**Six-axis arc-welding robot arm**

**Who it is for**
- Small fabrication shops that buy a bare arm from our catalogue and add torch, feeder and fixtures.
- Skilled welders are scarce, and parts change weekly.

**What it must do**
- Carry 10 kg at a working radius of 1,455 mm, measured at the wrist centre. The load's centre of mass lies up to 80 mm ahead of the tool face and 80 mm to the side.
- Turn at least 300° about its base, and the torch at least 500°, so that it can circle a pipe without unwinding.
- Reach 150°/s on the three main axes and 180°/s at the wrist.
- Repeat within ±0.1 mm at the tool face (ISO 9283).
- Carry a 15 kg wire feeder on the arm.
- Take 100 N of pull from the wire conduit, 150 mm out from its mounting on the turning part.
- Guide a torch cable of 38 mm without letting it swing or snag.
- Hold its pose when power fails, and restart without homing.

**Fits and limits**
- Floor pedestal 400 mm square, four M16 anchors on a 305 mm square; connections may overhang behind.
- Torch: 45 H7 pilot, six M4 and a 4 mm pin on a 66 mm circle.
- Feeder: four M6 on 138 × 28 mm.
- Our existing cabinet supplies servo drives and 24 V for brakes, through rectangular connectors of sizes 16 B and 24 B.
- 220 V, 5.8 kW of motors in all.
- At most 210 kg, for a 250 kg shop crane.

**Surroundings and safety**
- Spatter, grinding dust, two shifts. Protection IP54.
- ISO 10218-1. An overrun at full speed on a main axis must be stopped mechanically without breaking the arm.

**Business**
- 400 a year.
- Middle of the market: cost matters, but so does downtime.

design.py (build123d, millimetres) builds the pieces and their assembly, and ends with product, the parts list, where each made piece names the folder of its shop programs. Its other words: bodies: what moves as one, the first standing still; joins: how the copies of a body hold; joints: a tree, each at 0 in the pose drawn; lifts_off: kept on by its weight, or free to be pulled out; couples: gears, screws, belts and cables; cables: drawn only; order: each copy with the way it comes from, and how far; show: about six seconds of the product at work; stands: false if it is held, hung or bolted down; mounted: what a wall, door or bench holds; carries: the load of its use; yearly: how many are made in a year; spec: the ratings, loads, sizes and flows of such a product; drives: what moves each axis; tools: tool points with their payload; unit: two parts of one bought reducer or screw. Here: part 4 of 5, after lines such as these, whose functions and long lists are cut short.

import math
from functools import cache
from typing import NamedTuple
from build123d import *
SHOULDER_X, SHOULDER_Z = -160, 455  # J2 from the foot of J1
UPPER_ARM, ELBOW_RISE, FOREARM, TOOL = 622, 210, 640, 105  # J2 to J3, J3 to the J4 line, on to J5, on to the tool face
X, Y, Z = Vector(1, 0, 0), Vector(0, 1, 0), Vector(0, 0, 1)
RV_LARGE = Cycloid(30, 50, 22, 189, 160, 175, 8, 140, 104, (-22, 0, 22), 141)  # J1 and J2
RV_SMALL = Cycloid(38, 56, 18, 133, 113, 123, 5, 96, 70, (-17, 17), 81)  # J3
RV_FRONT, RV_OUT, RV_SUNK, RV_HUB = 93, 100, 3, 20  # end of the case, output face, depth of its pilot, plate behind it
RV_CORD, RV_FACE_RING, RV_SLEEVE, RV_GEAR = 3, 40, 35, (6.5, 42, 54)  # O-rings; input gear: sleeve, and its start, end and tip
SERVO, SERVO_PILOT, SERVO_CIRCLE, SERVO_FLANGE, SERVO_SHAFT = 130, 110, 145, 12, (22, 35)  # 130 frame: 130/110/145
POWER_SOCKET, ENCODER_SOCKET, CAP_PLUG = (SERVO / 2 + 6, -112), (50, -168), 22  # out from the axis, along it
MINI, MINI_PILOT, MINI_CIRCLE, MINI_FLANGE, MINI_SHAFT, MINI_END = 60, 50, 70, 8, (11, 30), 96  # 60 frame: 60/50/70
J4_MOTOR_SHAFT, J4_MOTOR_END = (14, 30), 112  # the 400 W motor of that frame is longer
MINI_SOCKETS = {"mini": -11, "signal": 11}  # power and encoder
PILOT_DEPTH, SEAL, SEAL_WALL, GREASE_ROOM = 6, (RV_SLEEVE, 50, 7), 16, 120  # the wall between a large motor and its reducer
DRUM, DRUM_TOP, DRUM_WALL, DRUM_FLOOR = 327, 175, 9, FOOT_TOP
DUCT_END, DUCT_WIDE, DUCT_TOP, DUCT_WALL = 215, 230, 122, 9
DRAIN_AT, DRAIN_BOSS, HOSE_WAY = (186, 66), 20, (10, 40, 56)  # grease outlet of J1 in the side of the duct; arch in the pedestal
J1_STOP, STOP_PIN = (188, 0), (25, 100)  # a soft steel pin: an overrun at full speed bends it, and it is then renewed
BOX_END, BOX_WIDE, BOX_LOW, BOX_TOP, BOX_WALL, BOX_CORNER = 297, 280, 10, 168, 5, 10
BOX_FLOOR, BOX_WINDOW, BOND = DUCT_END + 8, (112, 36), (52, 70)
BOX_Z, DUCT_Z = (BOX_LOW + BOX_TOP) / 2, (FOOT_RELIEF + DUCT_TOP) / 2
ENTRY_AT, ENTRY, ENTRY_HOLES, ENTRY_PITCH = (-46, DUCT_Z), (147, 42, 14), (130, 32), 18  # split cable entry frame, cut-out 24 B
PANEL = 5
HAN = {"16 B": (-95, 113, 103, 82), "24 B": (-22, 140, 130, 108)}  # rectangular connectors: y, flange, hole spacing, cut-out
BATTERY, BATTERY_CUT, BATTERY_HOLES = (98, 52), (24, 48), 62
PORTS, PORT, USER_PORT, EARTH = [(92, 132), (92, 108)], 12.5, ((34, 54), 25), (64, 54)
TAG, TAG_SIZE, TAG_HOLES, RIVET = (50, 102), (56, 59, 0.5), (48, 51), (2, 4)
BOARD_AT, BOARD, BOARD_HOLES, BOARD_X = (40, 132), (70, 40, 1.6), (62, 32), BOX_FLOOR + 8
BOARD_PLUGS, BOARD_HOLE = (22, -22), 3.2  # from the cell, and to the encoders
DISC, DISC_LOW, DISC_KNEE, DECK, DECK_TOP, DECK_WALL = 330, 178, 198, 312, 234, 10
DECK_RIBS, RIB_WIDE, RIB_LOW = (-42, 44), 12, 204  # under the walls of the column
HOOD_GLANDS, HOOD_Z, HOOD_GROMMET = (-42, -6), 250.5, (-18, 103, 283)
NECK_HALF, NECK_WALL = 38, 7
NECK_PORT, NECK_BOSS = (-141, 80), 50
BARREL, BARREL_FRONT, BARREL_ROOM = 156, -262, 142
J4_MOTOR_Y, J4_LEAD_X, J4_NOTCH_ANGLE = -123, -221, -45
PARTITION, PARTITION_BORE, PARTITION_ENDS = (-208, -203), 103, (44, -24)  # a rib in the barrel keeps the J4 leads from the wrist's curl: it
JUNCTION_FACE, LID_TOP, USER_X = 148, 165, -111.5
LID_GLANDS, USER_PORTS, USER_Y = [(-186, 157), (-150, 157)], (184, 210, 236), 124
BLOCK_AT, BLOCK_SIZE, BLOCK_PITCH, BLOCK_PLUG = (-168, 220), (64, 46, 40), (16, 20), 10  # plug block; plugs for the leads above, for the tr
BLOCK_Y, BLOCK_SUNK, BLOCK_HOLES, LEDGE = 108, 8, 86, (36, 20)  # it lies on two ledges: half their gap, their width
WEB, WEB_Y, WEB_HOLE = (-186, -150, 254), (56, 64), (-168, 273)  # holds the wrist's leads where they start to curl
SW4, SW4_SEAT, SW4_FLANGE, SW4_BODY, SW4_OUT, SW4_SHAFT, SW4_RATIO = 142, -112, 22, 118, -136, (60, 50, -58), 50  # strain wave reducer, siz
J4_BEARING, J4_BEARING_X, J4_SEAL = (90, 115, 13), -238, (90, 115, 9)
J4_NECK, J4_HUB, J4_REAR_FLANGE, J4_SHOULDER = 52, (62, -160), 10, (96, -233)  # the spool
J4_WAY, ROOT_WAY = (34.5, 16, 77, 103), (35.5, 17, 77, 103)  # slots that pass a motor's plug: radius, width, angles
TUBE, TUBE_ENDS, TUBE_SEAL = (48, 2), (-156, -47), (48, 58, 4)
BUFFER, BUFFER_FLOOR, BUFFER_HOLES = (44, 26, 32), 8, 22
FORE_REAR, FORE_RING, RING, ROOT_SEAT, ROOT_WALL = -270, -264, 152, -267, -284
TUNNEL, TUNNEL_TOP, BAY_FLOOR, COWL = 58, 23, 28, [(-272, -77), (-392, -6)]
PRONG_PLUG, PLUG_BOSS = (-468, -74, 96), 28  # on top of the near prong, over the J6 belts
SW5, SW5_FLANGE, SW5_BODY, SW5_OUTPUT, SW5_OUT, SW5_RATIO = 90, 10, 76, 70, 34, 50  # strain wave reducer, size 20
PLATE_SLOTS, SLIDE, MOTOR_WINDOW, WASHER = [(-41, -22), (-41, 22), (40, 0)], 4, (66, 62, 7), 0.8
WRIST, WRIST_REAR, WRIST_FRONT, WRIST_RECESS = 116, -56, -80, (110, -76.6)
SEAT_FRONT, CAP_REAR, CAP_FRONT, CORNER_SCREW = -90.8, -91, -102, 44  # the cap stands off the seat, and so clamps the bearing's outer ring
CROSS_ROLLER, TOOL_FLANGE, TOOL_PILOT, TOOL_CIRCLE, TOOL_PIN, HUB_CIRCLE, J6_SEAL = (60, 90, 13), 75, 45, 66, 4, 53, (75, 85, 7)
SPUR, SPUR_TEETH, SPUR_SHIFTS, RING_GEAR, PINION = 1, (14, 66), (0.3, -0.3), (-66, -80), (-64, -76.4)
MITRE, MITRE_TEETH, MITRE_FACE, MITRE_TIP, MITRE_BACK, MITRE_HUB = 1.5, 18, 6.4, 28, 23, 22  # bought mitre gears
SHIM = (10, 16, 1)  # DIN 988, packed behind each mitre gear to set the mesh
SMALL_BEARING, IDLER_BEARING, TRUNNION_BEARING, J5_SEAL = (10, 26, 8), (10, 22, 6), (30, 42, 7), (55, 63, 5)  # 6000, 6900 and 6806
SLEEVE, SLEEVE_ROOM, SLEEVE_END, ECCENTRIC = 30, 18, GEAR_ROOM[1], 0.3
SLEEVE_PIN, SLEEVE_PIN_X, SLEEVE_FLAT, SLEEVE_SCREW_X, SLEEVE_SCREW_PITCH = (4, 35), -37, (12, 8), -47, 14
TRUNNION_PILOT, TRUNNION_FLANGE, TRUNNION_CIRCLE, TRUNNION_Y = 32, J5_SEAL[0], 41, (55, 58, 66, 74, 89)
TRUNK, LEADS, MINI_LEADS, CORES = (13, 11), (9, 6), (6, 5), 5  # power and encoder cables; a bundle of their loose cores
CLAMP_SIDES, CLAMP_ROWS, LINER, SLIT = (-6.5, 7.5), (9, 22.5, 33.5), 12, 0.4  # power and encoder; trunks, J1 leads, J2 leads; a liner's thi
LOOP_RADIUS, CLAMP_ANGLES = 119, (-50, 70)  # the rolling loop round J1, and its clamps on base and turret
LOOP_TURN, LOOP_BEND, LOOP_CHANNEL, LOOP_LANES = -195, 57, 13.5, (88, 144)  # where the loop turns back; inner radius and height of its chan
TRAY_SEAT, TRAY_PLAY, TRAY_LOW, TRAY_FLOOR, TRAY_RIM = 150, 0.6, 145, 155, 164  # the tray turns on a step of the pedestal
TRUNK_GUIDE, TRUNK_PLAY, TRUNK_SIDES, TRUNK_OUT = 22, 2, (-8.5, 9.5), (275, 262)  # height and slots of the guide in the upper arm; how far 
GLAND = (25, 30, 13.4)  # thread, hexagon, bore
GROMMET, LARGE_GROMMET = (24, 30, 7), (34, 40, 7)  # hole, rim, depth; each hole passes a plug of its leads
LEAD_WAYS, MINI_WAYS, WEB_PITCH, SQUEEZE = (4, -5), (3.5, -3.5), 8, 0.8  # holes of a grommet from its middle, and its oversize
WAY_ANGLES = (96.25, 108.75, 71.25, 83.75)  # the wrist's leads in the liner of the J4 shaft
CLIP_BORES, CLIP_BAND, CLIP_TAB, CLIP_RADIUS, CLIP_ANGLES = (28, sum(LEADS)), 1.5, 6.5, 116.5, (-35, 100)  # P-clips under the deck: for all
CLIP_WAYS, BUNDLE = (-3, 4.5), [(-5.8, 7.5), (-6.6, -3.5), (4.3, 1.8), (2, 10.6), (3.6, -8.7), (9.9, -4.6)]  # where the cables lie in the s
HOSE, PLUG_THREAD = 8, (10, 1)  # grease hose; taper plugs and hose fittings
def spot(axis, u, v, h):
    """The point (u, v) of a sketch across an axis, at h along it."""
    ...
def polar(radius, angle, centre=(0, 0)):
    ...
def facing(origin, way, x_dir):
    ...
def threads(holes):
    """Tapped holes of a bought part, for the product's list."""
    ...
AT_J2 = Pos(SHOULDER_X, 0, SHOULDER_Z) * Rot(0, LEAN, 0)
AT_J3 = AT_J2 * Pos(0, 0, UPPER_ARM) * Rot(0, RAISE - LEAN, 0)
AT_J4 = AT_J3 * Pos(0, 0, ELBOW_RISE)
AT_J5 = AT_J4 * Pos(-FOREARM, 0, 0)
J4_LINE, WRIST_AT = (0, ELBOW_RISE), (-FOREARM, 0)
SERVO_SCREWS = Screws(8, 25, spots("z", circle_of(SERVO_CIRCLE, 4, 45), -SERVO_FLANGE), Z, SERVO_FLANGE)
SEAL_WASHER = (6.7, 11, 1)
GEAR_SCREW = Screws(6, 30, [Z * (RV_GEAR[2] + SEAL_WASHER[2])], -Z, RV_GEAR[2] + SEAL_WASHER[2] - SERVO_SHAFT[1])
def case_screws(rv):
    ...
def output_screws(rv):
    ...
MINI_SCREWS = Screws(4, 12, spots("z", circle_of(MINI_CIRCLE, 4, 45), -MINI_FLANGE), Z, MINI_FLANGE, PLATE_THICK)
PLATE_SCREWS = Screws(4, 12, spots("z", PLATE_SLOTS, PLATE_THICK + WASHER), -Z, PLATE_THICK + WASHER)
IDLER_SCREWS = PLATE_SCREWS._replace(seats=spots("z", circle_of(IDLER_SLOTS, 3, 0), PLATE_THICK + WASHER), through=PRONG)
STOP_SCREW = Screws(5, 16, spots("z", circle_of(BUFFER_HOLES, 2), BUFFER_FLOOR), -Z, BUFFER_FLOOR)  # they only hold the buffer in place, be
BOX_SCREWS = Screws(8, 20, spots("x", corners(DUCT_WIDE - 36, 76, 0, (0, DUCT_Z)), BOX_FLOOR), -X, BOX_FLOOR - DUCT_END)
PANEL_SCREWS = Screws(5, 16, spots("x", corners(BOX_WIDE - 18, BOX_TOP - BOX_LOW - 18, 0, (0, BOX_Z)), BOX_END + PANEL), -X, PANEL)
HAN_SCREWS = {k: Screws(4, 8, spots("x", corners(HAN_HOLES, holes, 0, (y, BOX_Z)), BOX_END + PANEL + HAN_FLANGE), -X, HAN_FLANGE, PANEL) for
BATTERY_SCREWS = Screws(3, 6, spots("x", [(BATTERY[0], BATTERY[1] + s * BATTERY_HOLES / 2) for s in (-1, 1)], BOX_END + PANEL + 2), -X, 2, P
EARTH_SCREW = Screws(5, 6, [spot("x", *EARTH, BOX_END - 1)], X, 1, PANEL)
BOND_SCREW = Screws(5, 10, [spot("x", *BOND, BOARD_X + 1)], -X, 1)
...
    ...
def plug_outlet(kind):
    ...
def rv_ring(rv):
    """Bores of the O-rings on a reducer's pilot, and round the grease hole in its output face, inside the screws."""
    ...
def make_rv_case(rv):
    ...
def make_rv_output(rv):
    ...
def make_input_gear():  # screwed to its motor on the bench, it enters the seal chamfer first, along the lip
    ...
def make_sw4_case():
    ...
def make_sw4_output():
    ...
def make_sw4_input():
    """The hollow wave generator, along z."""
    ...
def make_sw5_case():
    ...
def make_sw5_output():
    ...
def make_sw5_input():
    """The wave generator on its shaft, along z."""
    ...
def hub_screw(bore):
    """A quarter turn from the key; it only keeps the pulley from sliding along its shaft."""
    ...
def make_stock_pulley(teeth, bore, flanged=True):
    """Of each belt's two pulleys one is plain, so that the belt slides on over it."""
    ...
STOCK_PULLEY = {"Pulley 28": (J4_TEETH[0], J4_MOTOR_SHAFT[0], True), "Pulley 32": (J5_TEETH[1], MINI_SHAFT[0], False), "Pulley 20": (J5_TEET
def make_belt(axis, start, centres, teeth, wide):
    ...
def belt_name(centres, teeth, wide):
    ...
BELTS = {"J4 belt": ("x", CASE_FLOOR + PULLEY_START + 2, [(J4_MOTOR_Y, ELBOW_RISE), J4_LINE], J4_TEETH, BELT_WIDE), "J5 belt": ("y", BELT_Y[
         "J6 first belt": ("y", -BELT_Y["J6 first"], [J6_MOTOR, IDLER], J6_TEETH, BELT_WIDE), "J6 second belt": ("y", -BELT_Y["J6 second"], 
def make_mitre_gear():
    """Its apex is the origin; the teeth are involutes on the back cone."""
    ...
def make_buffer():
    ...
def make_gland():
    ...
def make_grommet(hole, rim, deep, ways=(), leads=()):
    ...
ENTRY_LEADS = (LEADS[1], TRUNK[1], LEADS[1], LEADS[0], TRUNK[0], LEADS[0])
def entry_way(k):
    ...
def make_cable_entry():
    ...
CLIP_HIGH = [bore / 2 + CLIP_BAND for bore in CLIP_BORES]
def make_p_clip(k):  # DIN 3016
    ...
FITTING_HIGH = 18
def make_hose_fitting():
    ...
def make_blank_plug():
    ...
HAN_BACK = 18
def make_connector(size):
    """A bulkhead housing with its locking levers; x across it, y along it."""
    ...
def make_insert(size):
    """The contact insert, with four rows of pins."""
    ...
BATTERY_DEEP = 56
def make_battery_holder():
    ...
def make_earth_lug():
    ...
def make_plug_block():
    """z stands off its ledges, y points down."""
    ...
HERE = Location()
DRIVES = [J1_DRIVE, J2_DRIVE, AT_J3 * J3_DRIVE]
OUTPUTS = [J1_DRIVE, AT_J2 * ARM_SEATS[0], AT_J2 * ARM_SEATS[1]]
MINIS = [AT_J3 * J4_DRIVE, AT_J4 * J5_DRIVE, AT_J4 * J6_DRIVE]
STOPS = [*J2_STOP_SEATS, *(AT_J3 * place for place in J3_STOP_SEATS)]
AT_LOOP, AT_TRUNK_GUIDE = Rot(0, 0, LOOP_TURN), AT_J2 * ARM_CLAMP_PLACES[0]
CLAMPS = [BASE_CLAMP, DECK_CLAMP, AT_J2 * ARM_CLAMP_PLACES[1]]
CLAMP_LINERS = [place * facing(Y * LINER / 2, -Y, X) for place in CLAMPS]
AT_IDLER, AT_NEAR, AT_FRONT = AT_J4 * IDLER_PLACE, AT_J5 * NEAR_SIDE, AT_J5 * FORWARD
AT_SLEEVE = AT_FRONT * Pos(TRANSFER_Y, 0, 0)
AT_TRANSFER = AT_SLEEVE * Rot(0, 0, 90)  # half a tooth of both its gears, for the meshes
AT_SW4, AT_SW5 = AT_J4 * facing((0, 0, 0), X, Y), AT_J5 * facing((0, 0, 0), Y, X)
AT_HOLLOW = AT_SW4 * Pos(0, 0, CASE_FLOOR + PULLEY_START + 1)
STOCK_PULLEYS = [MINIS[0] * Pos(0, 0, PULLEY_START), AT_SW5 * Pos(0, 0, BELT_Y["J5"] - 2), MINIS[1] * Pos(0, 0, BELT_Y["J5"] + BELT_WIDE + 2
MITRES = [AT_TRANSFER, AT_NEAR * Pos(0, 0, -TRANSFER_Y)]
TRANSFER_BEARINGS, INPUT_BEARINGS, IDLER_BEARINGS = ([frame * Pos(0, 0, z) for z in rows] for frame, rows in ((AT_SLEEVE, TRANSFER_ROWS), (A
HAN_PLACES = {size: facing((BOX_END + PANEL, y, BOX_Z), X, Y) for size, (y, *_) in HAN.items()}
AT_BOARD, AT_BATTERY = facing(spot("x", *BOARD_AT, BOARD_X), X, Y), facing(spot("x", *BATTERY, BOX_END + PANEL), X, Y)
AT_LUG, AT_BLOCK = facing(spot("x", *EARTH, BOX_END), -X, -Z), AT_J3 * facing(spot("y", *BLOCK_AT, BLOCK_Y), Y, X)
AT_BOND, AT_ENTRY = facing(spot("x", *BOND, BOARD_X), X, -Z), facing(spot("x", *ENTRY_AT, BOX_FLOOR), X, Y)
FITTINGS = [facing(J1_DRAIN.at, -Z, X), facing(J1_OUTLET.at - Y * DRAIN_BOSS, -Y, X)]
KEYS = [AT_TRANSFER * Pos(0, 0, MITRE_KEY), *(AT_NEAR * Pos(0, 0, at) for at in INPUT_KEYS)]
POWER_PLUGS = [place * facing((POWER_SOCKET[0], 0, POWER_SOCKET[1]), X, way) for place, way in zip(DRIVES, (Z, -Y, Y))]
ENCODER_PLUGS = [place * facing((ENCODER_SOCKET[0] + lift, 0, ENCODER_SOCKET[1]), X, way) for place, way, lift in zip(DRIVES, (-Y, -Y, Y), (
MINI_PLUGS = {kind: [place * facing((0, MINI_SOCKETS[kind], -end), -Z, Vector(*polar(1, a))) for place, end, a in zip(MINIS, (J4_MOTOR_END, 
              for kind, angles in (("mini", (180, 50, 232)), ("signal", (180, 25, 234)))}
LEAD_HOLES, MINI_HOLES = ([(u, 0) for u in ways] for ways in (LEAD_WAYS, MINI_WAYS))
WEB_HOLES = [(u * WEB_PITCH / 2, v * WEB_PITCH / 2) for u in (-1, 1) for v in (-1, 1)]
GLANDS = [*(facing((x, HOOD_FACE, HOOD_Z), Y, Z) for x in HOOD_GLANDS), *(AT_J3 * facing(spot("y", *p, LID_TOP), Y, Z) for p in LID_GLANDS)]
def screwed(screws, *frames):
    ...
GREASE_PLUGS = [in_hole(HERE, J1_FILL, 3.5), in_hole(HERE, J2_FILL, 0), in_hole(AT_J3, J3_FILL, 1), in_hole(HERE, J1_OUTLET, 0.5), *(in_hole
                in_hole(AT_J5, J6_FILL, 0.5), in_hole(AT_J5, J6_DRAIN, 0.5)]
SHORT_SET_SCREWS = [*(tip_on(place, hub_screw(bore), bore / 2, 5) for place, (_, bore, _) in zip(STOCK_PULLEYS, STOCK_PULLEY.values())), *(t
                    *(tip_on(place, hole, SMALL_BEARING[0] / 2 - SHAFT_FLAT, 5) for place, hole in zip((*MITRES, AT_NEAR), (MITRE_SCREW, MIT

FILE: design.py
SLEEVE_SET_SCREWS = [AT_J5 * facing((h.at.X, h.at.Y, ECCENTRIC - SLEEVE_FLAT[0] - 8), -Z, X) for h in SLEEVE_SCREWS]


# ================================================================ the harness
def on(body, frame, *points, sweep=6):
    """Corners of a cable's run that a body carries, and their largest radius in diameters of the cable."""
    return [(body, (frame * Pos(p)).position, sweep) for p in points]


def cable(d, *legs):
    """A cable through corners, each rounded as far as its neighbours allow."""
    bodies, points, sweeps = zip(*sum(legs, []))
    ways = [(b - a).normalized() for a, b in zip(points, points[1:])]
    bends = [0, *(math.tan(math.radians(a.get_angle(b)) / 2) for a, b in zip(ways, ways[1:])), 0]
    room = [(b - a).length / max(p + q, 0.01) for a, b, p, q in zip(points, points[1:], bends, bends[1:])]
    run = [(bodies[0], points[0], ways[0])]
    for body, p, sweep, before, after, bend, *fits in zip(bodies[1:], points[1:], sweeps[1:], ways, ways[1:], bends[1:], room, room[1:]):
        r = min(sweep * d, *fits)
        run += [(body, p - before * r * bend, before), (body, p + (after - before) * (r * (math.hypot(1, bend) - 1) / max((after - before).length, 0.01)), (before + after).normalized()), (body, p + after * r * bend, after)]
    run.append((bodies[-1], points[-1], ways[-1]))
    kept = run[:1] + [here for here, after in zip(run[1:], run[2:]) if min((after[1] - here[1]).length, (here[1] - points[0]).length) > 2] + run[-1:]
    return {"d": d, "finish": "black rubber", "through": [[body, [round(v, 2) for v in p], [round(v, 4) for v in way]] for body, p, way in kept]}


def round_j1(radius, z, *angles):
    """Corners of a run round the J1 axis, 30 degrees apart."""
    return [(*polar(radius / math.cos(math.radians(15)), a), z) for a in angles]


def into(body, plug, kind, lead):
    """The last corner before a motor's plug, and its outlet."""
    return on(body, plug, plug_outlet(kind) + X * lead, plug_outlet(kind))


INSERT_X, ENTRY_X, SLACK_TOP = BOX_END + PANEL - HAN_BACK, BOX_FLOOR + ENTRY[2], 150
LANES = (LEADS[0], *TRUNK, LEADS[1], *LEADS)  # from the inside out: J1 power, the trunks, J1 encoder, the J2 leads
CLIP_Z = [DECK_TOP - DECK_WALL - high for high in CLIP_HIGH]


def loose_cores(way):
    """Stripped behind the cable entry, they rise in a loop to their connector, so that the plate can be drawn off by 130."""
    y, pin = ENTRY_AT[0] + entry_way(way), HAN["16 B" if way < 3 else "24 B"][0] + 8 * (way % 3 - 1)
    return cable(CORES, on("base", HERE, (ENTRY_X, y, DUCT_Z), (ENTRY_X + 12, y, DUCT_Z), (ENTRY_X + 12, y, SLACK_TOP), (INSERT_X - 11, y, SLACK_TOP), (INSERT_X - 11, pin, DUCT_Z + 8), (INSERT_X, pin, DUCT_Z + 8)))


def rolling_loop(way, k, row, lane):
    """From the cable entry through the duct and the base's clamp, along the floor of the drum, up the guide, back on the tray and through the large P-clip."""
    d, y, start = LANES[lane], ENTRY_AT[0] + entry_way(way), CLAMP_ANGLES[0]
    radius, bend, held, (out, up) = LOOP_LANES[0] + sum(LANES[:lane]) + d / 2 + 0.3 * (lane + 1), LOOP_BEND + d / 2 + 0.3, LOOP_RADIUS + CLAMP_SIDES[k], BUNDLE[lane]
    meets, lies = math.degrees(math.asin(y / held)), CLAMP_ROWS[row]
    turn = [polar(bend / math.cos(math.radians(15)), a, (0, LOOP_Z)) for a in range(255, 90, -30)]
    return (on("base", HERE, (ENTRY_X, y, DUCT_Z), (DUCT_END - 15, y, DUCT_Z), *[(*polar(held + 3, meets), DRUM_FLOOR + lies)] * (meets > start + 30))
            + on("base", BASE_CLAMP, (CLAMP_SIDES[k], 30, lies), (CLAMP_SIDES[k], -24, lies))
            + on("base", HERE, *round_j1((5 * radius + held) / 6, DRUM_FLOOR + lies - 2, start - 35), *round_j1(radius, DRUM_FLOOR + d / 2, *range(start - 60, LOOP_TURN, -30)), sweep=30)
            + on("loop", AT_LOOP, *((math.sqrt(radius ** 2 - t ** 2), t, z) for t, z in turn), sweep=30)
            + on("turret", HERE, *round_j1(radius, TRAY_FLOOR + d / 2, *range(LOOP_TURN + 25, CLIP_ANGLES[0] - 60, 30)),
                 *round_j1((radius + CLIP_RADIUS + out) / 2 + 3, TRAY_FLOOR + 19 + 1.4 * up, CLIP_ANGLES[0] - 45), sweep=30)
            + on("turret", CLIP_PLACES[0], (out, 26, CLIP_HIGH[0] - up), (out, -22, CLIP_HIGH[0] - up)))

def trunk(k, way):
    """Power (0) or encoder (1) trunk, from the connector box to the plug block on the elbow; its plug passes the holes of the split glands.
    It is laid without twist with J2 and J3 in the middle of their ranges."""
    side, lies, gland, lid, (low_out, high_out) = CLAMP_SIDES[k], CLAMP_ROWS[0], HOOD_GLANDS[k], LID_GLANDS[k], (out + 2 * k for out in TRUNK_OUT)
    return cable(TRUNK[k], rolling_loop(way, k, 0, 1 + k),
                 on("turret", HERE, *round_j1(LOOP_RADIUS + side - 2, DECK_TOP + 2, 0), *round_j1(LOOP_RADIUS + side - 2, DECK_TOP + lies, 25)),
                 on("turret", DECK_CLAMP, (side, -32, lies), (side, 20, lies)),
                 on("turret", HERE, (gland, 138 + 2 * k, HOOD_Z - 3), (gland, HOOD_FACE - 6, HOOD_Z), (gland, HOOD_FACE + 22, HOOD_Z), (gland, low_out, HOOD_Z), (SHOULDER_X + TRUNK_SIDES[k], low_out, SHOULDER_Z)),
                 on("upper arm", AT_J2, (TRUNK_SIDES[k], 139, 0)),
                 on("upper arm", AT_TRUNK_GUIDE, (TRUNK_SIDES[k], 35, lies), (TRUNK_SIDES[k], -35, lies)), on("upper arm", CLAMPS[2], (side, 35, lies), (side, -35, lies)),
                 on("upper arm", AT_J2, (side, 139, UPPER_ARM)),
                 on("elbow", AT_J3, (side, high_out, 0), (-130 + side, high_out, 10 + 2 * side), *((lid[0], y, lid[1]) for y in (high_out, LID_TOP + 22, BLOCK_MIDDLE)),
                    (lid[0], BLOCK_MIDDLE, BLOCK_AT[1] - BLOCK_SIZE[1] / 2 - BLOCK_PLUG)))


def j1_lead(k, way):
    """Up through the deck, over it and out of the hood."""
    (x, y, z), over = HOOD_GROMMET, DECK_TOP + 24.5
    hole, beside_motor = x + LEAD_WAYS[k], [(x - 12, 70, 392)] * k
    return cable(LEADS[k], rolling_loop(way, k, 1, 3 * k),
                 on("turret", HERE, *round_j1(109 + 10 * k, over - 4, -4), *round_j1(109 + 10 * k, over, 30, 62), (hole + 36, y + 12 * k, over), (hole, y, over - 12 - 3 * k),
                    (hole, y, z - LARGE_GROMMET[2]), (hole, y, z + 16), *beside_motor),
                 into("turret", (POWER_PLUGS, ENCODER_PLUGS)[k][0], ("power", "encoder")[k], 13))


def j2_lead(k, way, plug, kind):
    """On under the deck through the small P-clip, up the column and out below the motor."""
    x, y, under, (out, along) = SHOULDER_X + (-7, 7)[k], (-14, -2)[k], SHOULDER_Z - SERVO / 2 - 11, (POWER_SOCKET, ENCODER_SOCKET)[k]
    deck, socket, free = CLIP_RADIUS + CLIP_WAYS[k], SHOULDER_X - out - plug_outlet(kind).Z, RIB_LOW - 10
    return cable(LEADS[k], rolling_loop(way, k, 2, 4 + k),
                 on("turret", HERE, *round_j1(deck + 5 + k, RIB_LOW, 0, 28, 56), *round_j1(deck, CLIP_Z[1], CLIP_ANGLES[1] - 15, CLIP_ANGLES[1] + 15),
                    *round_j1(deck + 4, free, 145), (-deck - 10, 20, free), (-deck - 8 - 2 * k, y, free), (-deck - 8 - 2 * k, y, 262), (x, y, 310), (x, -14, 340), (x, -14, under), (x, along, under), (socket, along, under)),
                 on("turret", plug, plug_outlet(kind)))


BLOCK_MIDDLE = BLOCK_Y - BLOCK_SUNK + BLOCK_SIZE[2] / 2


def from_block(column, k):
    """The face of a plug on the elbow's block; those for power (0) are nearer the lid."""
    return BLOCK_AT[0] + (column - 1.5) * BLOCK_PITCH[0], BLOCK_MIDDLE + (0.5 - k) * BLOCK_PITCH[1], BLOCK_AT[1] + BLOCK_SIZE[1] / 2 + BLOCK_PLUG


def j3_lead(k, plug, kind):
    """Over the block, down the neck, out through its grommet and round to the underside of the motor."""
    x, y, z = from_block(3, k)
    port, along = (NECK_PORT[0] - LEAD_WAYS[k], NECK_PORT[1]), (POWER_SOCKET, ENCODER_SOCKET)[k][1]
    down, over = (x - 4 - 9 * k, 79), z + 26 - 10 * k
    return cable(LEADS[k], on("elbow", AT_J3, (x, y, z), (x, y, over), (*down, over), (*down, 172), (down[0], 10 - 6 * k, 133), (port[0] + 4 * k - 2, 10 - 6 * k, port[1]), (port[0], -NECK_HALF + 4, port[1]), (port[0], -95, port[1]), (-92, along, 10)),
                 into("elbow", plug, kind, 66))


def j4_lead(k, kind):
    """Forward in the junction box, over the top of the barrel before the partition, and out through its side."""
    x, y, z = from_block(0, k)
    along, passes = J4_LEAD_X + MINI_WAYS[k], [(PARTITION[0] - 6, v, z + 2 - 7 * k) for v in (72, PARTITION_ENDS[0] + 2 - 4 * k)]
    arch = [(along, *polar(BARREL_ROOM / 2 - 3, a, J4_LINE)) for a in (72, 110, 148)]
    return cable(MINI_LEADS[k], on("elbow", AT_J3, (x, y, z), (x, y, z + 28 - 8 * k), *passes, *arch, (along, -PARTITION_BORE / 2, ELBOW_RISE), (along, -BARREL / 2 - 9, ELBOW_RISE)),
                 into("elbow", MINI_PLUGS[kind][0], kind, 9))


SPIRAL, SPIRAL_START, SPIRAL_PITCH = 41, -168, 13  # two loose turns round the J4 shaft


def wrist_lead(motor, k, last, *bay):
    """Held in the web, round the J4 shaft, held in its liner, and along the floor of the motor bay."""
    x, y, z = from_block(3 - motor, k)
    along, out, kind = 1.5 - motor, 0.5 - k, ("mini", "signal")[k]
    held = (WEB_HOLE[0] + 2 * along * WEB_PITCH / 2, WEB_HOLE[1] + 2 * out * WEB_PITCH / 2)
    turns = [(SPIRAL_START + 6.2 * along - SPIRAL_PITCH * n / 8, *polar((SPIRAL + 6.2 * out) / math.cos(math.pi / 8), 67.5 + 45 * n)) for n in range(1, 17)]
    hole = polar(J4_WAY[0], WAY_ANGLES[2 * motor - 2 + k])
    return cable(MINI_LEADS[k], on("elbow", AT_J3, (x, y, z), (x, y, held[1]), (held[0], WEB_Y[1] + 14, held[1]), (held[0], WEB_Y[0] - 10, held[1])), on("elbow", AT_J4, *turns[:7]),
                 on("forearm", AT_J4, *turns[7:], (turns[-1][0] - 20, *hole), (ROOT_WALL - 5, *hole), *bay), into("forearm", MINI_PLUGS[kind][motor], kind, last))


BAY_RUN = BAY_FLOOR + 5
BOARD_TOP = BOARD_X + BOARD[2]
HOSE_Y, HOSE_Z = sum(HOSE_WAY[:2]) / 2, (DRUM_FLOOR + HOSE_WAY[2]) / 2
CABLES = [
    trunk(0, 4), trunk(1, 1), j1_lead(0, 3), j1_lead(1, 0), j2_lead(0, 5, POWER_PLUGS[1], "power"), j2_lead(1, 2, ENCODER_PLUGS[1], "encoder"),
    j3_lead(0, POWER_PLUGS[2], "power"), j3_lead(1, ENCODER_PLUGS[2], "encoder"), j4_lead(0, "mini"), j4_lead(1, "signal"),
    wrist_lead(1, 0, 20, (-312, -10, BAY_RUN), (-366, -28, BAY_RUN)), wrist_lead(1, 1, 8, (-306, -16, BAY_RUN - 1), (-338, -48, BAY_RUN - 1), (-364, -48, BAY_RUN - 1)),
    wrist_lead(2, 0, 19, (-312, 9, BAY_RUN), (-351, 2, BAY_RUN)), wrist_lead(2, 1, 45, (-306, 2, BAY_RUN - 1), (-365, -6, BAY_RUN - 1)),
    *map(loose_cores, range(len(ENTRY_LEADS))),
    cable(3, on("base", HERE, (BOX_END + PANEL - BATTERY_DEEP, *BATTERY), (BOARD_TOP + 2, *BATTERY), (BOARD_TOP + 2, BATTERY[0], 95), (265, BOARD_AT[0] + BOARD_PLUGS[0] + 12, 105),
                (265, BOARD_AT[0] + BOARD_PLUGS[0], BOARD_AT[1]), (BOARD_TOP, BOARD_AT[0] + BOARD_PLUGS[0], BOARD_AT[1]))),
    cable(3, on("base", HERE, (BOARD_TOP, BOARD_AT[0] + BOARD_PLUGS[1], BOARD_AT[1]), (260, BOARD_AT[0] + BOARD_PLUGS[1], BOARD_AT[1]), (260, HAN["16 B"][0], 112), (INSERT_X, HAN["16 B"][0], 112))),
    {**cable(4, on("base", AT_LUG, (19, 0, 2.5), (34, 0, 2.5)), on("base", HERE, (262, EARTH[0] - 6, 22), (262, -12, 42), (INSERT_X, -12, 42))), "finish": "green plastic"},
    {**cable(4, on("base", AT_BOND, (19, 0, 2.5), (34, 0, 2.5)), on("base", HERE, (250, 20, 34), (250, -26, 42), (INSERT_X, -26, 42))), "finish": "green plastic"},
    {**cable(HOSE, on("base", FITTINGS[0], Z * FITTING_HIGH, Z * (FITTING_HIGH + 25)), on("base", HERE, (20, HOSE_Y, HOSE_Z), (110, HOSE_Y, HOSE_Z), (DRAIN_AT[0], HOSE_Y, DRAIN_AT[1])), on("base", FITTINGS[1], Z * FITTING_HIGH)), "finish": "blue plastic"}]


if __name__ == "__main__":
    servo, servo_rotor, input_gear, mini_servo, mini_rotor = make_servo(), make_servo_rotor(), make_input_gear(), make_mini_servo(MINI_SHAFT, MINI_END), make_mini_rotor(MINI_SHAFT, MINI_END)
    rv_case, rv_output, motor_plate, clamp, gland, buffer = make_rv_case(RV_LARGE), make_rv_output(RV_LARGE), make_motor_plate(), make_cable_clamp(), make_gland(), make_buffer()
    clamp_liner, mitre, washer = make_clamp_liner(), make_mitre_gear(), make_ring(4.3, 9, WASHER)
    assembly = Compound(children=[
        make_base(),  # Base-1
        make_connector_box(),  # Connector box-1
        make_connector_plate(),  # Connector plate-1
        facing(spot("x", *TAG, BOX_END + PANEL), X, Y) * make_type_plate(),  # Type plate-1
        HAN_PLACES["16 B"] * make_connector("16 B"),  # Encoder connector-1
        HAN_PLACES["16 B"] * make_insert("16 B"),  # Encoder insert-1
        HAN_PLACES["24 B"] * make_connector("24 B"),  # Power connector-1
        HAN_PLACES["24 B"] * make_insert("24 B"),  # Power insert-1
        AT_BATTERY * make_battery_holder(),  # Battery holder-1
        AT_BOARD * make_battery_board(),  # Battery board-1
        *[place * make_earth_lug() for place in (AT_LUG, AT_BOND)],  # Earth lug
        AT_ENTRY * make_cable_entry(),  # Cable entry-1
        CLIP_PLACES[0] * make_p_clip(0),  # Large P-clip-1
        CLIP_PLACES[1] * make_p_clip(1),  # P-clip-1
        *[place * make_hose_fitting() for place in FITTINGS],  # Hose fitting
        *[facing(spot("x", *p, BOX_END + PANEL), X, Y) * make_grommet(PORT, PORT + 4, PANEL + 2) for p in PORTS],  # Port plug
        facing(spot("x", *USER_PORT[0], BOX_END + PANEL), X, Y) * make_grommet(USER_PORT[1], USER_PORT[1] + 4, PANEL + 2),  # Large port plug-1
        *[facing(p + X * TAG_SIZE[2], X, Y) * make_rivet() for p in TAG_RIVETS],  # Plate rivet
        Pos(*J1_STOP, STOP_PIN_FOOT) * make_stop_pin(),  # Stop pin-1
        facing((J1_STOP[0] + STOP_SHANK / 2 + 10, J1_STOP[1], PIN_SCREW_Z), X, Z) * make_set_screw(5, 10),  # Stop screw-1
        AT_LOOP * make_loop_tray(),  # Loop tray-1
        AT_LOOP * make_loop_guide(),  # Loop guide-1
        AT_TRUNK_GUIDE * make_trunk_guide(),  # Trunk guide-1
        make_turret(),  # Turret-1
        make_turret_cover(),  # Turret cover-1
        make_side_plate(),  # Side plate-1
        AT_J2 * make_upper_arm(),  # Upper arm-1
        AT_J3 * make_elbow_housing(),  # Elbow housing-1
        AT_J3 * make_belt_cover(),  # Belt cover-1
        AT_J4 * make_guide_bush(),  # Guide bush-1
        AT_J3 * make_junction_lid(),  # Junction lid-1
        AT_BLOCK * make_plug_block(),  # Plug block-1
        AT_J4 * make_j4_shaft(),  # J4 shaft-1
        AT_J4 * make_guide_tube(),  # Guide tube-1
        AT_J4 * make_forearm(),  # Forearm-1
        AT_J4 * make_near_cover(),  # Near cover-1
        AT_J4 * make_far_cover(),  # Far cover-1
        AT_J5 * make_wrist_body(),  # Wrist body-1
        AT_J5 * make_j6_seat(),  # J6 seat-1
        AT_J5 * make_j6_cap(),  # J6 cap-1
        AT_FRONT * make_gear_hub(),  # Gear hub-1
        AT_FRONT * make_tool_flange(),  # Tool flange-1
        AT_TRANSFER * make_transfer_shaft(),  # Transfer shaft-1
        AT_SLEEVE * make_transfer_sleeve(),  # Transfer sleeve-1
        AT_FRONT * make_wrist_tube(),  # Wrist tube-1
        AT_NEAR * make_trunnion(),  # Trunnion-1
        AT_NEAR * make_bearing_cap(),  # Bearing cap-1
        AT_NEAR * make_input_shaft(),  # Input shaft-1
        AT_NEAR * make_input_pulley(),  # Input pulley-1
        AT_IDLER * make_idler_seat(),  # Idler seat-1
        AT_IDLER * make_idler_pulley(),  # Idler pulley-1
        AT_HOLLOW * make_hollow_pulley(),  # Hollow pulley-1
        MINIS[0] * make_j4_motor_plate(),  # J4 motor plate-1
        *[place * motor_plate for place in MINIS[1:]],  # Motor plate
        CLAMPS[0] * make_base_clamp(),  # Base clamp-1
        CLAMP_LINERS[0] * make_base_liner(),  # Base liner-1
        *[place * clamp for place in CLAMPS[1:]],  # Cable clamp
        *[place * clamp_liner for place in CLAMP_LINERS[1:]],  # Clamp liner
        AT_SW4 * Pos(0, 0, J4_SHOULDER[1] - LINER) * make_shaft_liner(),  # Shaft liner-1
        *[place * servo for place in DRIVES[:2]],  # Large motor
        *[place * servo_rotor for place in DRIVES[:2]],  # Large rotor
        *[place * rv_case for place in DRIVES[:2]],  # Large reducer case
        *[place * rv_output for place in OUTPUTS[:2]],  # Large reducer output
        *[place * input_gear for place in DRIVES[:2]],  # Large input gear
        DRIVES[2] * make_servo(finned=True),  # J3 motor-1
        DRIVES[2] * servo_rotor,  # J3 rotor-1
        DRIVES[2] * make_rv_case(RV_SMALL),  # J3 reducer case-1
        OUTPUTS[2] * make_rv_output(RV_SMALL),  # J3 reducer output-1
        DRIVES[2] * input_gear,  # J3 input gear-1
        MINIS[0] * make_mini_servo(J4_MOTOR_SHAFT, J4_MOTOR_END),  # J4 motor-1
        MINIS[0] * make_mini_rotor(J4_MOTOR_SHAFT, J4_MOTOR_END),  # J4 rotor-1
        *[place * mini_servo for place in MINIS[1:]],  # Small motor
        *[place * mini_rotor for place in MINIS[1:]],  # Small rotor
        AT_J4 * make_sw4_case(),  # J4 reducer case-1
        AT_J4 * make_sw4_output(),  # J4 reducer output-1
        AT_SW4 * make_sw4_input(),  # J4 wave generator-1
        AT_J5 * make_sw5_case(),  # J5 reducer case-1
        AT_J5 * make_sw5_output(),  # J5 reducer output-1
        AT_SW5 * make_sw5_input(),  # J5 wave generator-1
        STOCK_PULLEYS[0] * make_stock_pulley(*STOCK_PULLEY["Pulley 28"]),  # Pulley 28-1
        STOCK_PULLEYS[1] * make_stock_pulley(*STOCK_PULLEY["Pulley 32"]),  # Pulley 32-1
        STOCK_PULLEYS[2] * make_stock_pulley(*STOCK_PULLEY["Pulley 20"]),  # Pulley 20-1
        STOCK_PULLEYS[3] * make_stock_pulley(*STOCK_PULLEY["Pulley 15"]),  # Pulley 15-1
        AT_J3 * make_belt(*BELTS["J4 belt"]),  # J4 belt-1
        AT_J4 * make_belt(*BELTS["J5 belt"]),  # J5 belt-1
        AT_J4 * make_belt(*BELTS["J6 first belt"]),  # J6 first belt-1
        AT_J4 * make_belt(*BELTS["J6 second belt"]),  # J6 second belt-1
        *[place * mitre for place in MITRES],  # Mitre gear
        *[place * Pos(0, 0, MITRE_BACK) * make_ring(*SHIM) for place in MITRES],  # Gear shim
        *[place * make_inner_ring(*SMALL_BEARING) for place in TRANSFER_BEARINGS],  # Small inner ring
        *[place * make_outer_ring(*SMALL_BEARING) for place in TRANSFER_BEARINGS],  # Small outer ring
        *[place * make_inner_ring(*SMALL_BEARING) for place in INPUT_BEARINGS],  # Input inner ring
        *[place * make_outer_ring(*SMALL_BEARING) for place in INPUT_BEARINGS],  # Input outer ring
        *[place * make_inner_ring(*IDLER_BEARING) for place in IDLER_BEARINGS],  # Idler inner ring
        *[place * make_outer_ring(*IDLER_BEARING) for place in IDLER_BEARINGS],  # Idler outer ring
        AT_NEAR * Pos(0, 0, TRUNNION_Y[3]) * make_inner_ring(*TRUNNION_BEARING),  # Trunnion inner ring-1
        AT_NEAR * Pos(0, 0, TRUNNION_Y[3]) * make_outer_ring(*TRUNNION_BEARING),  # Trunnion outer ring-1
        AT_J4 * FORWARD * Pos(0, 0, -J4_BEARING_X) * make_inner_ring(*J4_BEARING),  # J4 inner ring-1
        AT_J4 * FORWARD * Pos(0, 0, -J4_BEARING_X) * make_outer_ring(*J4_BEARING),  # J4 outer ring-1
        AT_FRONT * Pos(0, 0, -WRIST_FRONT) * make_inner_ring(*CROSS_ROLLER),  # J6 inner ring-1
        AT_FRONT * Pos(0, 0, -WRIST_FRONT) * make_outer_ring(*CROSS_ROLLER),  # J6 outer ring-1
        *[place * Pos(0, 0, PILOT_DEPTH) * make_lip_seal(*SEAL) for place in DRIVES],  # Motor seal
        AT_SW4 * Pos(0, 0, J4_SEAL_X) * make_lip_seal(*J4_SEAL),  # J4 seal-1
        AT_J5 * facing(X * CAP_FRONT, X, Y) * make_lip_seal(*J6_SEAL),  # J6 seal-1
        AT_NEAR * Pos(0, 0, TRUNNION_Y[2] - J5_SEAL[2]) * make_lip_seal(*J5_SEAL),  # J5 seal-1
        *[place * make_lip_seal(*TUBE_SEAL) for place in (AT_SW4 * Pos(0, 0, BUSH_END), AT_J5 * facing(X * RING_GEAR[0], X, Y))],  # Tube seal
        *[place * Pos(0, 0, RV_LARGE.rear + 8) * make_o_ring(rv_ring(RV_LARGE)[0], RV_CORD) for place in DRIVES[:2]],  # Large case O-ring
        *[place * Pos(0, 0, RV_OUT - 1.2) * make_o_ring(rv_ring(RV_LARGE)[1], RV_CORD) for place in OUTPUTS[:2]],  # Large output O-ring
        DRIVES[2] * Pos(0, 0, RV_SMALL.rear + 8) * make_o_ring(rv_ring(RV_SMALL)[0], RV_CORD),  # J3 case O-ring-1
        OUTPUTS[2] * Pos(0, 0, RV_OUT - 1.2) * make_o_ring(rv_ring(RV_SMALL)[1], RV_CORD),  # J3 output O-ring-1
        *[place * buffer for place in STOPS],  # Stop buffer
        *[place * make_plug("power") for place in POWER_PLUGS],  # Power plug
        *[place * make_plug("encoder") for place in ENCODER_PLUGS],  # Encoder plug
        *[place * make_plug("mini") for place in MINI_PLUGS["mini"]],  # Small plug
        *[place * make_plug("signal") for place in MINI_PLUGS["signal"]],  # Signal plug
        *[place * gland for place in GLANDS],  # Cable gland
        Pos(HOOD_GROMMET) * make_grommet(*LARGE_GROMMET, LEAD_HOLES, LEADS),  # Large grommet-1
        AT_J3 * facing(spot("y", *NECK_PORT, -NECK_HALF - 8), -Y, -X) * make_grommet(*GROMMET, LEAD_HOLES, LEADS),  # Grommet-1
        AT_J3 * facing(J4_PORT, -Y, X) * make_grommet(*GROMMET, MINI_HOLES, MINI_LEADS),  # Small grommet-1
        AT_J3 * facing(spot("y", *WEB_HOLE, WEB_Y[1]), Y, X) * make_grommet(*GROMMET, WEB_HOLES, 2 * MINI_LEADS),  # Web grommet-1
        *[place * make_key() for place in KEYS[:2]],  # Gear key
        KEYS[2] * make_key(),  # Pulley key-1
        MINIS[0] * Pos(0, 0, MOTOR_KEY_AT) * make_key(drive_key(J4_MOTOR_SHAFT[0])),  # J4 motor key-1
        *[place * Pos(0, 0, MOTOR_KEY_AT) * make_key(drive_key(MINI_SHAFT[0])) for place in MINIS[1:]],  # Small motor key
        AT_SW5 * Pos(0, 0, SW5_KEY_AT) * make_key(drive_key(MINI_SHAFT[0])),  # J5 input key-1
        AT_J5 * facing(SLEEVE_PIN_HOLE.at + Y * 0.5, Y, X) * make_dowel(*SLEEVE_PIN),  # Sleeve pin-1
        *[place * Pos(0, 0, RV_GEAR[2]) * make_ring(*SEAL_WASHER) for place in DRIVES],  # Seal washer
        AT_IDLER * Pos(0, 0, IDLER_TOP) * make_ring(*LARGE_WASHER),  # Large washer-1
        *[AT_J3 * facing((USER_X, USER_Y, z), X, Y) * make_blank_plug() for z in USER_PORTS],  # Blanking plug

        *[place * make_set_screw(PLUG_THREAD[0], 8) for place in GREASE_PLUGS],  # Grease plug
        AT_J4 * Pos(PRONG_PLUG) * make_set_screw(PLUG_THREAD[0], 8),  # Inspection plug-1
        *[place * make_set_screw(4, 5) for place in SHORT_SET_SCREWS],  # Set screw
        AT_J4 * Pos(TUBE_SCREW_X, 0, TUBE_OUTSIDE / 2 + 6) * make_set_screw(5, 6),  # Tube screw-1
        *[place * make_set_screw(5, 8) for place in SLEEVE_SET_SCREWS],  # Sleeve screw
        *[frame * place * washer for frame, screws in (*((m, PLATE_SCREWS) for m in MINIS), (AT_IDLER, IDLER_SCREWS)) for place in screws.places(-WASHER)],  # Washer
        *screwed(BOX_SCREWS, HERE),  # Box screw
        *screwed(PANEL_SCREWS, HERE),  # Panel screw
        *screwed(HAN_SCREWS["16 B"], HERE),  # Connector screw
        *screwed(HAN_SCREWS["24 B"], HERE),  # Connector screw
        *screwed(BATTERY_SCREWS, HERE),  # Holder screw
        *screwed(EARTH_SCREW, HERE),  # Earth screw
        *screwed(BOND_SCREW, HERE),  # Bond screw
        *screwed(ENTRY_SCREWS, HERE),  # Entry screw
        *screwed(CLIP_SCREWS[0], CLIP_PLACES[0]),  # Clip screw
        *screwed(CLIP_SCREWS[1], CLIP_PLACES[1]),  # Clip screw
        *screwed(LOOP_SCREWS, AT_LOOP),  # Loop guide screw
        *screwed(TRUNK_GUIDE_SCREWS, AT_TRUNK_GUIDE),  # Trunk guide screw
        *screwed(BOARD_SCREWS, HERE),  # Board screw
        *screwed(SIDE_PLATE_SCREWS, HERE),  # Side plate screw
        *screwed(COVER_SCREWS, HERE),  # Turret cover screw
        *screwed(STOP_SCREW, *STOPS),  # Buffer screw
        *screwed(CLAMP_SCREWS, *CLAMPS),  # Clamp screw
        *screwed(SERVO_SCREWS, *DRIVES),  # Motor screw
        *screwed(GEAR_SCREW, *DRIVES),  # Gear screw
        *screwed(case_screws(RV_LARGE), *DRIVES[:2]),  # Large case screw
        *screwed(case_screws(RV_SMALL), DRIVES[2]),  # J3 case screw
        *screwed(output_screws(RV_LARGE), *OUTPUTS[:2]),  # Output screw
        *screwed(output_screws(RV_SMALL), OUTPUTS[2]),  # Output screw
        *screwed(MINI_SCREWS, *MINIS),  # Small motor screw
        *screwed(PLATE_SCREWS, *MINIS),  # Slide screw
        *screwed(IDLER_SCREWS, AT_IDLER),  # Slide screw
        *screwed(STUB_SCREW, AT_IDLER),  # Idler screw
        *screwed(SW4_SCREWS, AT_J3),  # J4 case screw
        *screwed(J4_OUT_SCREWS, AT_J4),  # J4 output screw
        *screwed(BELT_COVER_SCREWS, AT_J3),  # Belt cover screw
        *screwed(LID_SCREWS, AT_J3),  # Lid screw
        *screwed(BLOCK_SCREWS, AT_J3),  # Block screw
        *screwed(ROOT_SCREWS, AT_J4),  # Forearm screw
        *screwed(COVER_SIDE_SCREWS[-1], AT_J4),  # Cover screw
        *screwed(COVER_SIDE_SCREWS[1], AT_J4),  # Cover screw
        *screwed(SW5_SCREWS, AT_J4),  # J5 case screw
        *screwed(J5_OUT_SCREWS, AT_J5),  # J5 output screw
        *screwed(CAP_SCREWS, AT_J4),  # Bearing cap screw
        *screwed(TRUNNION_SCREWS, AT_J5),  # Trunnion screw
        *screwed(J6_CAP_SCREWS, AT_J5),  # J6 cap screw
        *screwed(FLANGE_SCREWS, AT_J5),  # Flange screw
    ])


# ================================================================ the product
YELLOW, BLACK = "#e8ee1e paint", "#1c1c1e paint"
ALU, BAR, STEEL = "aluminium A356", "aluminium 6061-T6", "steel C45"
MADE = {
    "Base": ("ductile iron", YELLOW), "Turret": ("ductile iron", YELLOW), "Connector box": (ALU, YELLOW), "Turret cover": (ALU, YELLOW), "Upper arm": ("ductile iron", YELLOW), "Elbow housing": (ALU, YELLOW),
    "Belt cover": (ALU, YELLOW), "Junction lid": (ALU, YELLOW), "Forearm": (ALU, YELLOW), "Near cover": (ALU, YELLOW), "Far cover": (ALU, YELLOW), "Wrist body": (ALU, YELLOW),
    "Connector plate": ("mild steel S235", YELLOW), "Side plate": ("mild steel S235", YELLOW), "Motor plate": ("mild steel S235", "blackened steel"), "Cable clamp": ("steel DC01", "zinc steel"),
    "Type plate": ("aluminium 5052-H32", "aluminium"), "Battery board": ("FR4", "green plastic"), "Guide bush": (BAR, "black aluminium"), "Guide tube": ("mild steel S235", "blackened steel"),
    "J4 shaft": (STEEL, "blackened steel"), "Trunnion": (STEEL, "steel"), "Transfer sleeve": (STEEL, "steel"), "Input shaft": ("alloy steel 42CrMo4", "steel"), "Idler seat": (STEEL, "blackened steel"), "Tool flange": (STEEL, "blackened steel"),
    "Transfer shaft": ("alloy steel 42CrMo4", "steel"), "Gear hub": ("alloy steel 42CrMo4", "steel"), "Bearing cap": (BAR, "aluminium"), "J6 seat": (BAR, YELLOW), "J6 cap": (BAR, BLACK),
    "Hollow pulley": (BAR, "aluminium"), "Idler pulley": (BAR, "aluminium"), "Input pulley": (BAR, "aluminium"), "Wrist tube": (STEEL, "blackened steel"),
    "J4 motor plate": ("mild steel S235", "blackened steel"), "Base clamp": ("steel DC01", "zinc steel"), **{name: ("rubber CR", "black rubber") for name in LINERS},
    "Stop pin": (STEEL, "blackened steel"), "Loop tray": ("acetal (POM)", "black plastic"), "Loop guide": ("PA6", "black plastic"), "Trunk guide": ("PA12", "white plastic")}
# all are set with medium thread locker, the earth screws on bare metal
SCREWS = {
    "Box screw": BOX_SCREWS, "Panel screw": PANEL_SCREWS, "Connector screw": HAN_SCREWS["16 B"], "Holder screw": BATTERY_SCREWS, "Earth screw": EARTH_SCREW, "Board screw": BOARD_SCREWS, "Side plate screw": SIDE_PLATE_SCREWS,
    "Turret cover screw": COVER_SCREWS, "Buffer screw": STOP_SCREW, "Clamp screw": CLAMP_SCREWS, "Motor screw": SERVO_SCREWS, "Gear screw": GEAR_SCREW, "Large case screw": case_screws(RV_LARGE), "J3 case screw": case_screws(RV_SMALL),
    "Output screw": output_screws(RV_LARGE), "Small motor screw": MINI_SCREWS, "Slide screw": PLATE_SCREWS, "Idler screw": STUB_SCREW, "J4 case screw": SW4_SCREWS, "J4 output screw": J4_OUT_SCREWS, "Belt cover screw": BELT_COVER_SCREWS,
    "Lid screw": LID_SCREWS, "Block screw": BLOCK_SCREWS, "Forearm screw": ROOT_SCREWS, "Cover screw": COVER_SIDE_SCREWS[1], "J5 case screw": SW5_SCREWS, "J5 output screw": J5_OUT_SCREWS, "Bearing cap screw": CAP_SCREWS,
    "Trunnion screw": TRUNNION_SCREWS, "J6 cap screw": J6_CAP_SCREWS, "Flange screw": FLANGE_SCREWS, "Bond screw": BOND_SCREW, "Entry screw": ENTRY_SCREWS, "Clip screw": CLIP_SCREWS[0],
    "Loop guide screw": LOOP_SCREWS, "Trunk guide screw": TRUNK_GUIDE_SCREWS}
BRAKED = "with keyed shaft, 24 V spring-applied brake and 23-bit absolute encoder"
LARGE_MOTOR, J3_MOTOR, J4_MOTOR, SMALL_MOTOR = (f"AC servo motor 220 V {rating}, {BRAKED}" for rating in (
    "2 kW 6.4 N m 3000 rpm (4500 at most), 130 frame", "1 kW 4.8 N m 2000 rpm (3000 at most), 130 frame", "400 W 1.27 N m 3000 rpm (5000 at most), 60 frame", "200 W 0.64 N m 3000 rpm (5000 at most), 60 frame"))
LARGE_REDUCER, J3_REDUCER = f"cycloidal reducer RV-80N, ratio {RV_LARGE.ratio}, 784 N m", f"cycloidal reducer RV-25N, ratio {RV_SMALL.ratio}, 245 N m"
J4_REDUCER, J5_REDUCER = f"strain wave reducer unit size 32, hollow shaft of bore {SW4_SHAFT[1]}, ratio {SW4_RATIO}, 43 N m", f"strain wave reducer unit size 20, keyed input shaft, ratio {SW5_RATIO}, 33 N m"


def unit(name, grams, finish="steel", material="steel", tapped_holes=(), thread=()):
    return {"bought": name, "grams": grams, "finish": finish, "material": material, "threads": threads(tapped_holes) + list(thread)}


def thread(male, d, pitch, start, end):
    return {"male": male, "d": d, "pitch": pitch, "from": list(start), "to": list(end)}


def sockets(lift):
    return [thread(True, PLUGS[kind][0], 1, (out + more, 0, z), (out + more + 10, 0, z)) for kind, (out, z), more in (("power", POWER_SOCKET, 0), ("encoder", ENCODER_SOCKET, lift))]


def mini_sockets(end):
    return [thread(True, PLUGS[kind][0], 1, (0, v, -end), (0, v, -end - PLUGS[kind][3])) for kind, v in MINI_SOCKETS.items()]


def bearing(name, number, size, inner, outer):
    return {f"{name} {ring} ring": unit("deep groove ball bearing {}-2RS, {} x {} x {}".format(number, *size), grams) for ring, grams in (("inner", inner), ("outer", outer))}


def rubber(name, grams):
    return unit(name, grams, "black rubber", "rubber NBR")


def plug(kind, name, grams):
    return unit(name, grams, BLACK, "zinc", thread=[thread(False, PLUGS[kind][0], 1, (0, 0, 0), (0, 0, PLUGS[kind][3]))])


BOUGHT = {
    "Large motor": unit(LARGE_MOTOR, 7400, BLACK, "aluminium", thread=sockets(0)), "Large rotor": unit(LARGE_MOTOR, 2200, tapped_holes=GEAR_SCREW.tapped()),
    "J3 motor": unit(J3_MOTOR, 6200, BLACK, "aluminium", thread=sockets(4)), "J3 rotor": unit(J3_MOTOR, 1800, tapped_holes=GEAR_SCREW.tapped()),
    "J4 motor": unit(J4_MOTOR, 1350, BLACK, "aluminium", thread=mini_sockets(J4_MOTOR_END)), "J4 rotor": unit(J4_MOTOR, 400),
    "Small motor": unit(SMALL_MOTOR, 1000, BLACK, "aluminium", thread=mini_sockets(MINI_END)), "Small rotor": unit(SMALL_MOTOR, 250),
    "Large reducer case": unit(LARGE_REDUCER, 3200), "Large reducer output": unit(LARGE_REDUCER, 6000, tapped_holes=output_screws(RV_LARGE).tapped()), "Large input gear": unit(LARGE_REDUCER, 200),
    "J3 reducer case": unit(J3_REDUCER, 1400), "J3 reducer output": unit(J3_REDUCER, 2400, tapped_holes=output_screws(RV_SMALL).tapped()), "J3 input gear": unit(J3_REDUCER, 200),
    "J4 reducer case": unit(J4_REDUCER, 1500), "J4 reducer output": unit(J4_REDUCER, 1200, tapped_holes=J4_OUT_SCREWS.tapped()), "J4 wave generator": unit(J4_REDUCER, 500),
    "J5 reducer case": unit(J5_REDUCER, 450), "J5 reducer output": unit(J5_REDUCER, 550, tapped_holes=J5_OUT_SCREWS.tapped()), "J5 wave generator": unit(J5_REDUCER, 150),
    **{name: unit(f"timing pulley HTD {teeth}-5M-9 {'with' if flanged else 'without'} flanges, bore {bore} H7 with keyway", grams, metal, metal, [hub_screw(bore)])
       for (name, (teeth, bore, flanged)), grams, metal in zip(STOCK_PULLEY.items(), (50, 60, 28, 40), ("aluminium", "aluminium", "aluminium", "steel"))},
    **{name: unit(belt_name(*sizes[2:]), 18, "black rubber", "rubber CR") for name, sizes in BELTS.items()},
    "Mitre gear": unit(f"hardened and lapped mitre gear, module {MITRE}, {MITRE_TEETH} teeth, bore 10 with keyway", 32, tapped_holes=[MITRE_SCREW]), "Gear shim": unit("shim rings DIN 988 10 x 16, a pack of about 1", 1),
    "Small inner ring": {"bought": "BEARING 6000"}, "Small outer ring": {"bought": "BEARING 6000"},
    **bearing("Input", 6000, SMALL_BEARING, 6, 13), **bearing("Idler", 6900, IDLER_BEARING, 3, 7), **bearing("Trunnion", 6806, TRUNNION_BEARING, 9, 15), **bearing("J4", 6818, J4_BEARING, 110, 170),
    "J6 inner ring": unit("crossed roller bearing CRBH 6013, 60 x 90 x 13", 110), "J6 outer ring": unit("crossed roller bearing CRBH 6013, 60 x 90 x 13", 220),
    **{name: rubber("radial lip seal {} x {} x {}".format(*size), grams) for name, size, grams in (("Motor seal", SEAL, 10), ("J4 seal", J4_SEAL, 45), ("J5 seal", J5_SEAL, 6), ("J6 seal", J6_SEAL, 14), ("Tube seal", TUBE_SEAL, 5))},
    **{f"{name} {where} O-ring": {"bought": f"ORING {bore}x{RV_CORD}", "material": "rubber NBR"} for name, rv in (("Large", RV_LARGE), ("J3", RV_SMALL)) for where, bore in zip(("case", "output"), rv_ring(rv))},
    "Stop buffer": unit("polyurethane block buffer {} x {} x {}, 60 Shore D, with two cast-in steel bushes".format(*BUFFER), 45, "#e8ee1e plastic", "TPU"),
    "Sleeve pin": {"bought": "ISO2338 {}x{}".format(*SLEEVE_PIN)}, "Plate rivet": unit("round head grooved pin ISO 8746, 2 x 4", 0.2, "nickel"),
    "Power plug": plug("power", "keyed angle plug M23, 6 poles, 30 A 630 V", 90), "Encoder plug": plug("encoder", "keyed angle plug M17, 9 poles", 45), "Small plug": plug("mini", "keyed angle plug M12, 6 poles, 8 A 250 V", 14),
    "Signal plug": plug("signal", "keyed angle plug M8, 8 poles, 30 V", 8),
    "Cable gland": unit("split cable gland M25 x 1.5 for cables with plugs, 11 to 13", 22, "black plastic", "PA6", thread=[thread(True, GLAND[0], 1.5, (0, 0, 0), (0, 0, -6))]),
    "Blanking plug": unit("blanking plug M16 x 1.5", 3, "black plastic", "PA6", thread=[thread(True, 16, 1.5, (0, 0, 0), (0, 0, -6))]),
    "Grommet": rubber("slit grommet 24 for two cables, 9 and 6", 4), "Small grommet": rubber("slit grommet 24 for two cables, 6 and 5", 4), "Port plug": rubber("blind grommet 12.5", 1),
    "Large grommet": rubber("slit grommet 34 for two cables, 9 and 6", 9), "Web grommet": rubber("slit grommet 24 for four cables, 6 and 5", 4), "Large port plug": rubber("blind grommet 25", 5),
    "Cable entry": unit("split cable entry frame 24 B with six strain-relief grommets and a gasket, IP54", 70, "black plastic", "PA6-GF30 V0"),
    **{name: unit(f"rubber-lined P-clip DIN 3016, {bore} x 12", grams, "zinc steel") for name, bore, grams in zip(("Large P-clip", "P-clip"), CLIP_BORES, (12, 7))},
    "Hose fitting": unit("push-in fitting M10 x 1 taper, for 8 mm hose", 16, "nickel", "brass", thread=[thread(True, *PLUG_THREAD, (0, 0, 0), (0, 0, -8))]),
    **{name: unit(f"parallel key DIN 6885 A {key.wide} x {key.wide} x {key.long}", grams) for name, key, grams in (
        ("Gear key", J6_KEY, 1), ("Pulley key", J6_KEY, 1), ("J4 motor key", drive_key(J4_MOTOR_SHAFT[0]), 3), ("Small motor key", drive_key(MINI_SHAFT[0]), 2), ("J5 input key", drive_key(MINI_SHAFT[0]), 2))},
    "Seal washer": unit("bonded seal washer M6, 6.7 x 11 x 1", 0.4, "zinc steel"), "Large washer": unit("washer ISO 7093 M4, 4.3 x 12 x 1", 0.8, "zinc steel"),
    "Power connector": unit("rectangular connector 24 B, bulkhead housing and insert, 46 contacts 16 A 500 V", 230, YELLOW, "aluminium"), "Power insert": unit("rectangular connector 24 B, bulkhead housing and insert, 46 contacts 16 A 500 V", 110, "dark grey plastic", "PC V0"),
    "Encoder connector": unit("rectangular connector 16 B, bulkhead housing and insert, 32 contacts 16 A 500 V", 190, YELLOW, "aluminium"), "Encoder insert": unit("rectangular connector 16 B, bulkhead housing and insert, 32 contacts 16 A 500 V", 80, "dark grey plastic", "PC V0"),
    "Battery holder": unit("panel battery drawer with a 3.6 V primary cell, size AA", 45, "black plastic", "ABS V0"), "Earth lug": unit("ring terminal M5, 2.5 mm2", 2, "tin", "copper"),
    "Plug block": unit("plug block with ten keyed plugs, 16 A 400 V", 140, "grey plastic", "PA6-GF30 V0"),
    **{name: unit("taper plug DIN 906 M10 x 1", 3, finish, thread=[thread(True, *PLUG_THREAD, (0, 0, 0), (0, 0, -8))]) for name, finish in (("Grease plug", "zinc steel"), ("Inspection plug", YELLOW))},
    "Set screw": {"bought": "ISO4026 M4x5"}, "Tube screw": {"bought": "ISO4026 M5x6"}, "Sleeve screw": {"bought": "ISO4026 M5x8"}, "Stop screw": {"bought": "ISO4026 M5x10"}, "Washer": {"bought": "ISO7089 M4"},
    **{name: {"bought": f"ISO4762 M{s.size}x{s.length}", "finish": YELLOW if name == "Side plate screw" else "blackened steel"} for name, s in SCREWS.items()}}


def one(*names):
    return [f"{name}-1" for name in names]


def run(name, first, last=None):
    return [f"{name}-{k}" for k in range(first, (last or first) + 1)]


def nth(name, k, each):
    """The k-th set of so many copies."""
    return run(name, (k - 1) * each + 1, k * each)


def rings(name, k=1):
    return [f"{name} inner ring-{k}", f"{name} outer ring-{k}"]


def way_in(frame, way):
    return [round(v, 6) for v in (frame * Pos(way)).position - frame.position]


def put(copies, frame=None, way=Z, travel=40):
    return {"put": [copies] if isinstance(copies, str) else copies, **({} if frame is None else {"from": way_in(frame, way), "travel": travel})}


def led(copies, frame, *moves):
    """Put in by several straight moves, given from its place outward."""
    return {"put": [copies] if isinstance(copies, str) else copies, "path": [way_in(frame, move) for move in moves]}


def group(name, *steps):
    return {"group": name, "steps": list(steps)}


def set_screw(k):
    return put(f"Set screw-{k}", SHORT_SET_SCREWS[k - 1], Z, 25)


def grease_plug(k):
    return put(f"Grease plug-{k}", GREASE_PLUGS[k - 1], Z, 20)


def with_screws(piece, screws, frame, way, travel=40):
    return [put(piece, frame, way, travel), put(screws, frame, way, 45)]


def large(k):
    """The first word of the pieces of J1, J2 or J3, and the number of their copies."""
    return ("Large", k) if k < 3 else ("J3", 1)


def small(k):
    """The same for the motors of J4, J5 and J6, and the copy of their plate."""
    return ("Small", k - 1, f"Motor plate-{k - 1}") if k > 1 else ("J4", 1, "J4 motor plate-1")


def large_reducer(k):
    (size, n), at = large(k), DRIVES[k - 1]
    return [put(f"Motor seal-{k}", at, -Z, 70),
            group(f"J{k} reducer", put([f"{size} reducer case-{n}", f"{size} reducer output-{n}"]), put(f"{size} case O-ring-{n}", at, -Z, 20), put(f"{size} output O-ring-{n}", at, Z, 10)),
            *with_screws(f"@J{k} reducer", nth(f"{size} case screw", n, 16), at, Z, 80)]


def large_motor(k):
    """With its input gear on, it enters the seal from behind the lip; that of J1 comes down a little aside, clear of the shoulder."""
    (size, n), at = large(k), DRIVES[k - 1]
    return [group(f"J{k} motor", put([f"{size} motor-{n}", f"{size} rotor-{n}"]), put(f"{size} input gear-{n}", at), put(f"Seal washer-{k}", at), put(f"Gear screw-{k}", at)),
            led(f"@J{k} motor", at, *((-Z * 40, Y * 5, -Z * 340) if k == 1 else (-Z * 120,))), put(nth("Motor screw", k, 4), at, -Z, 45), grease_plug(k)]
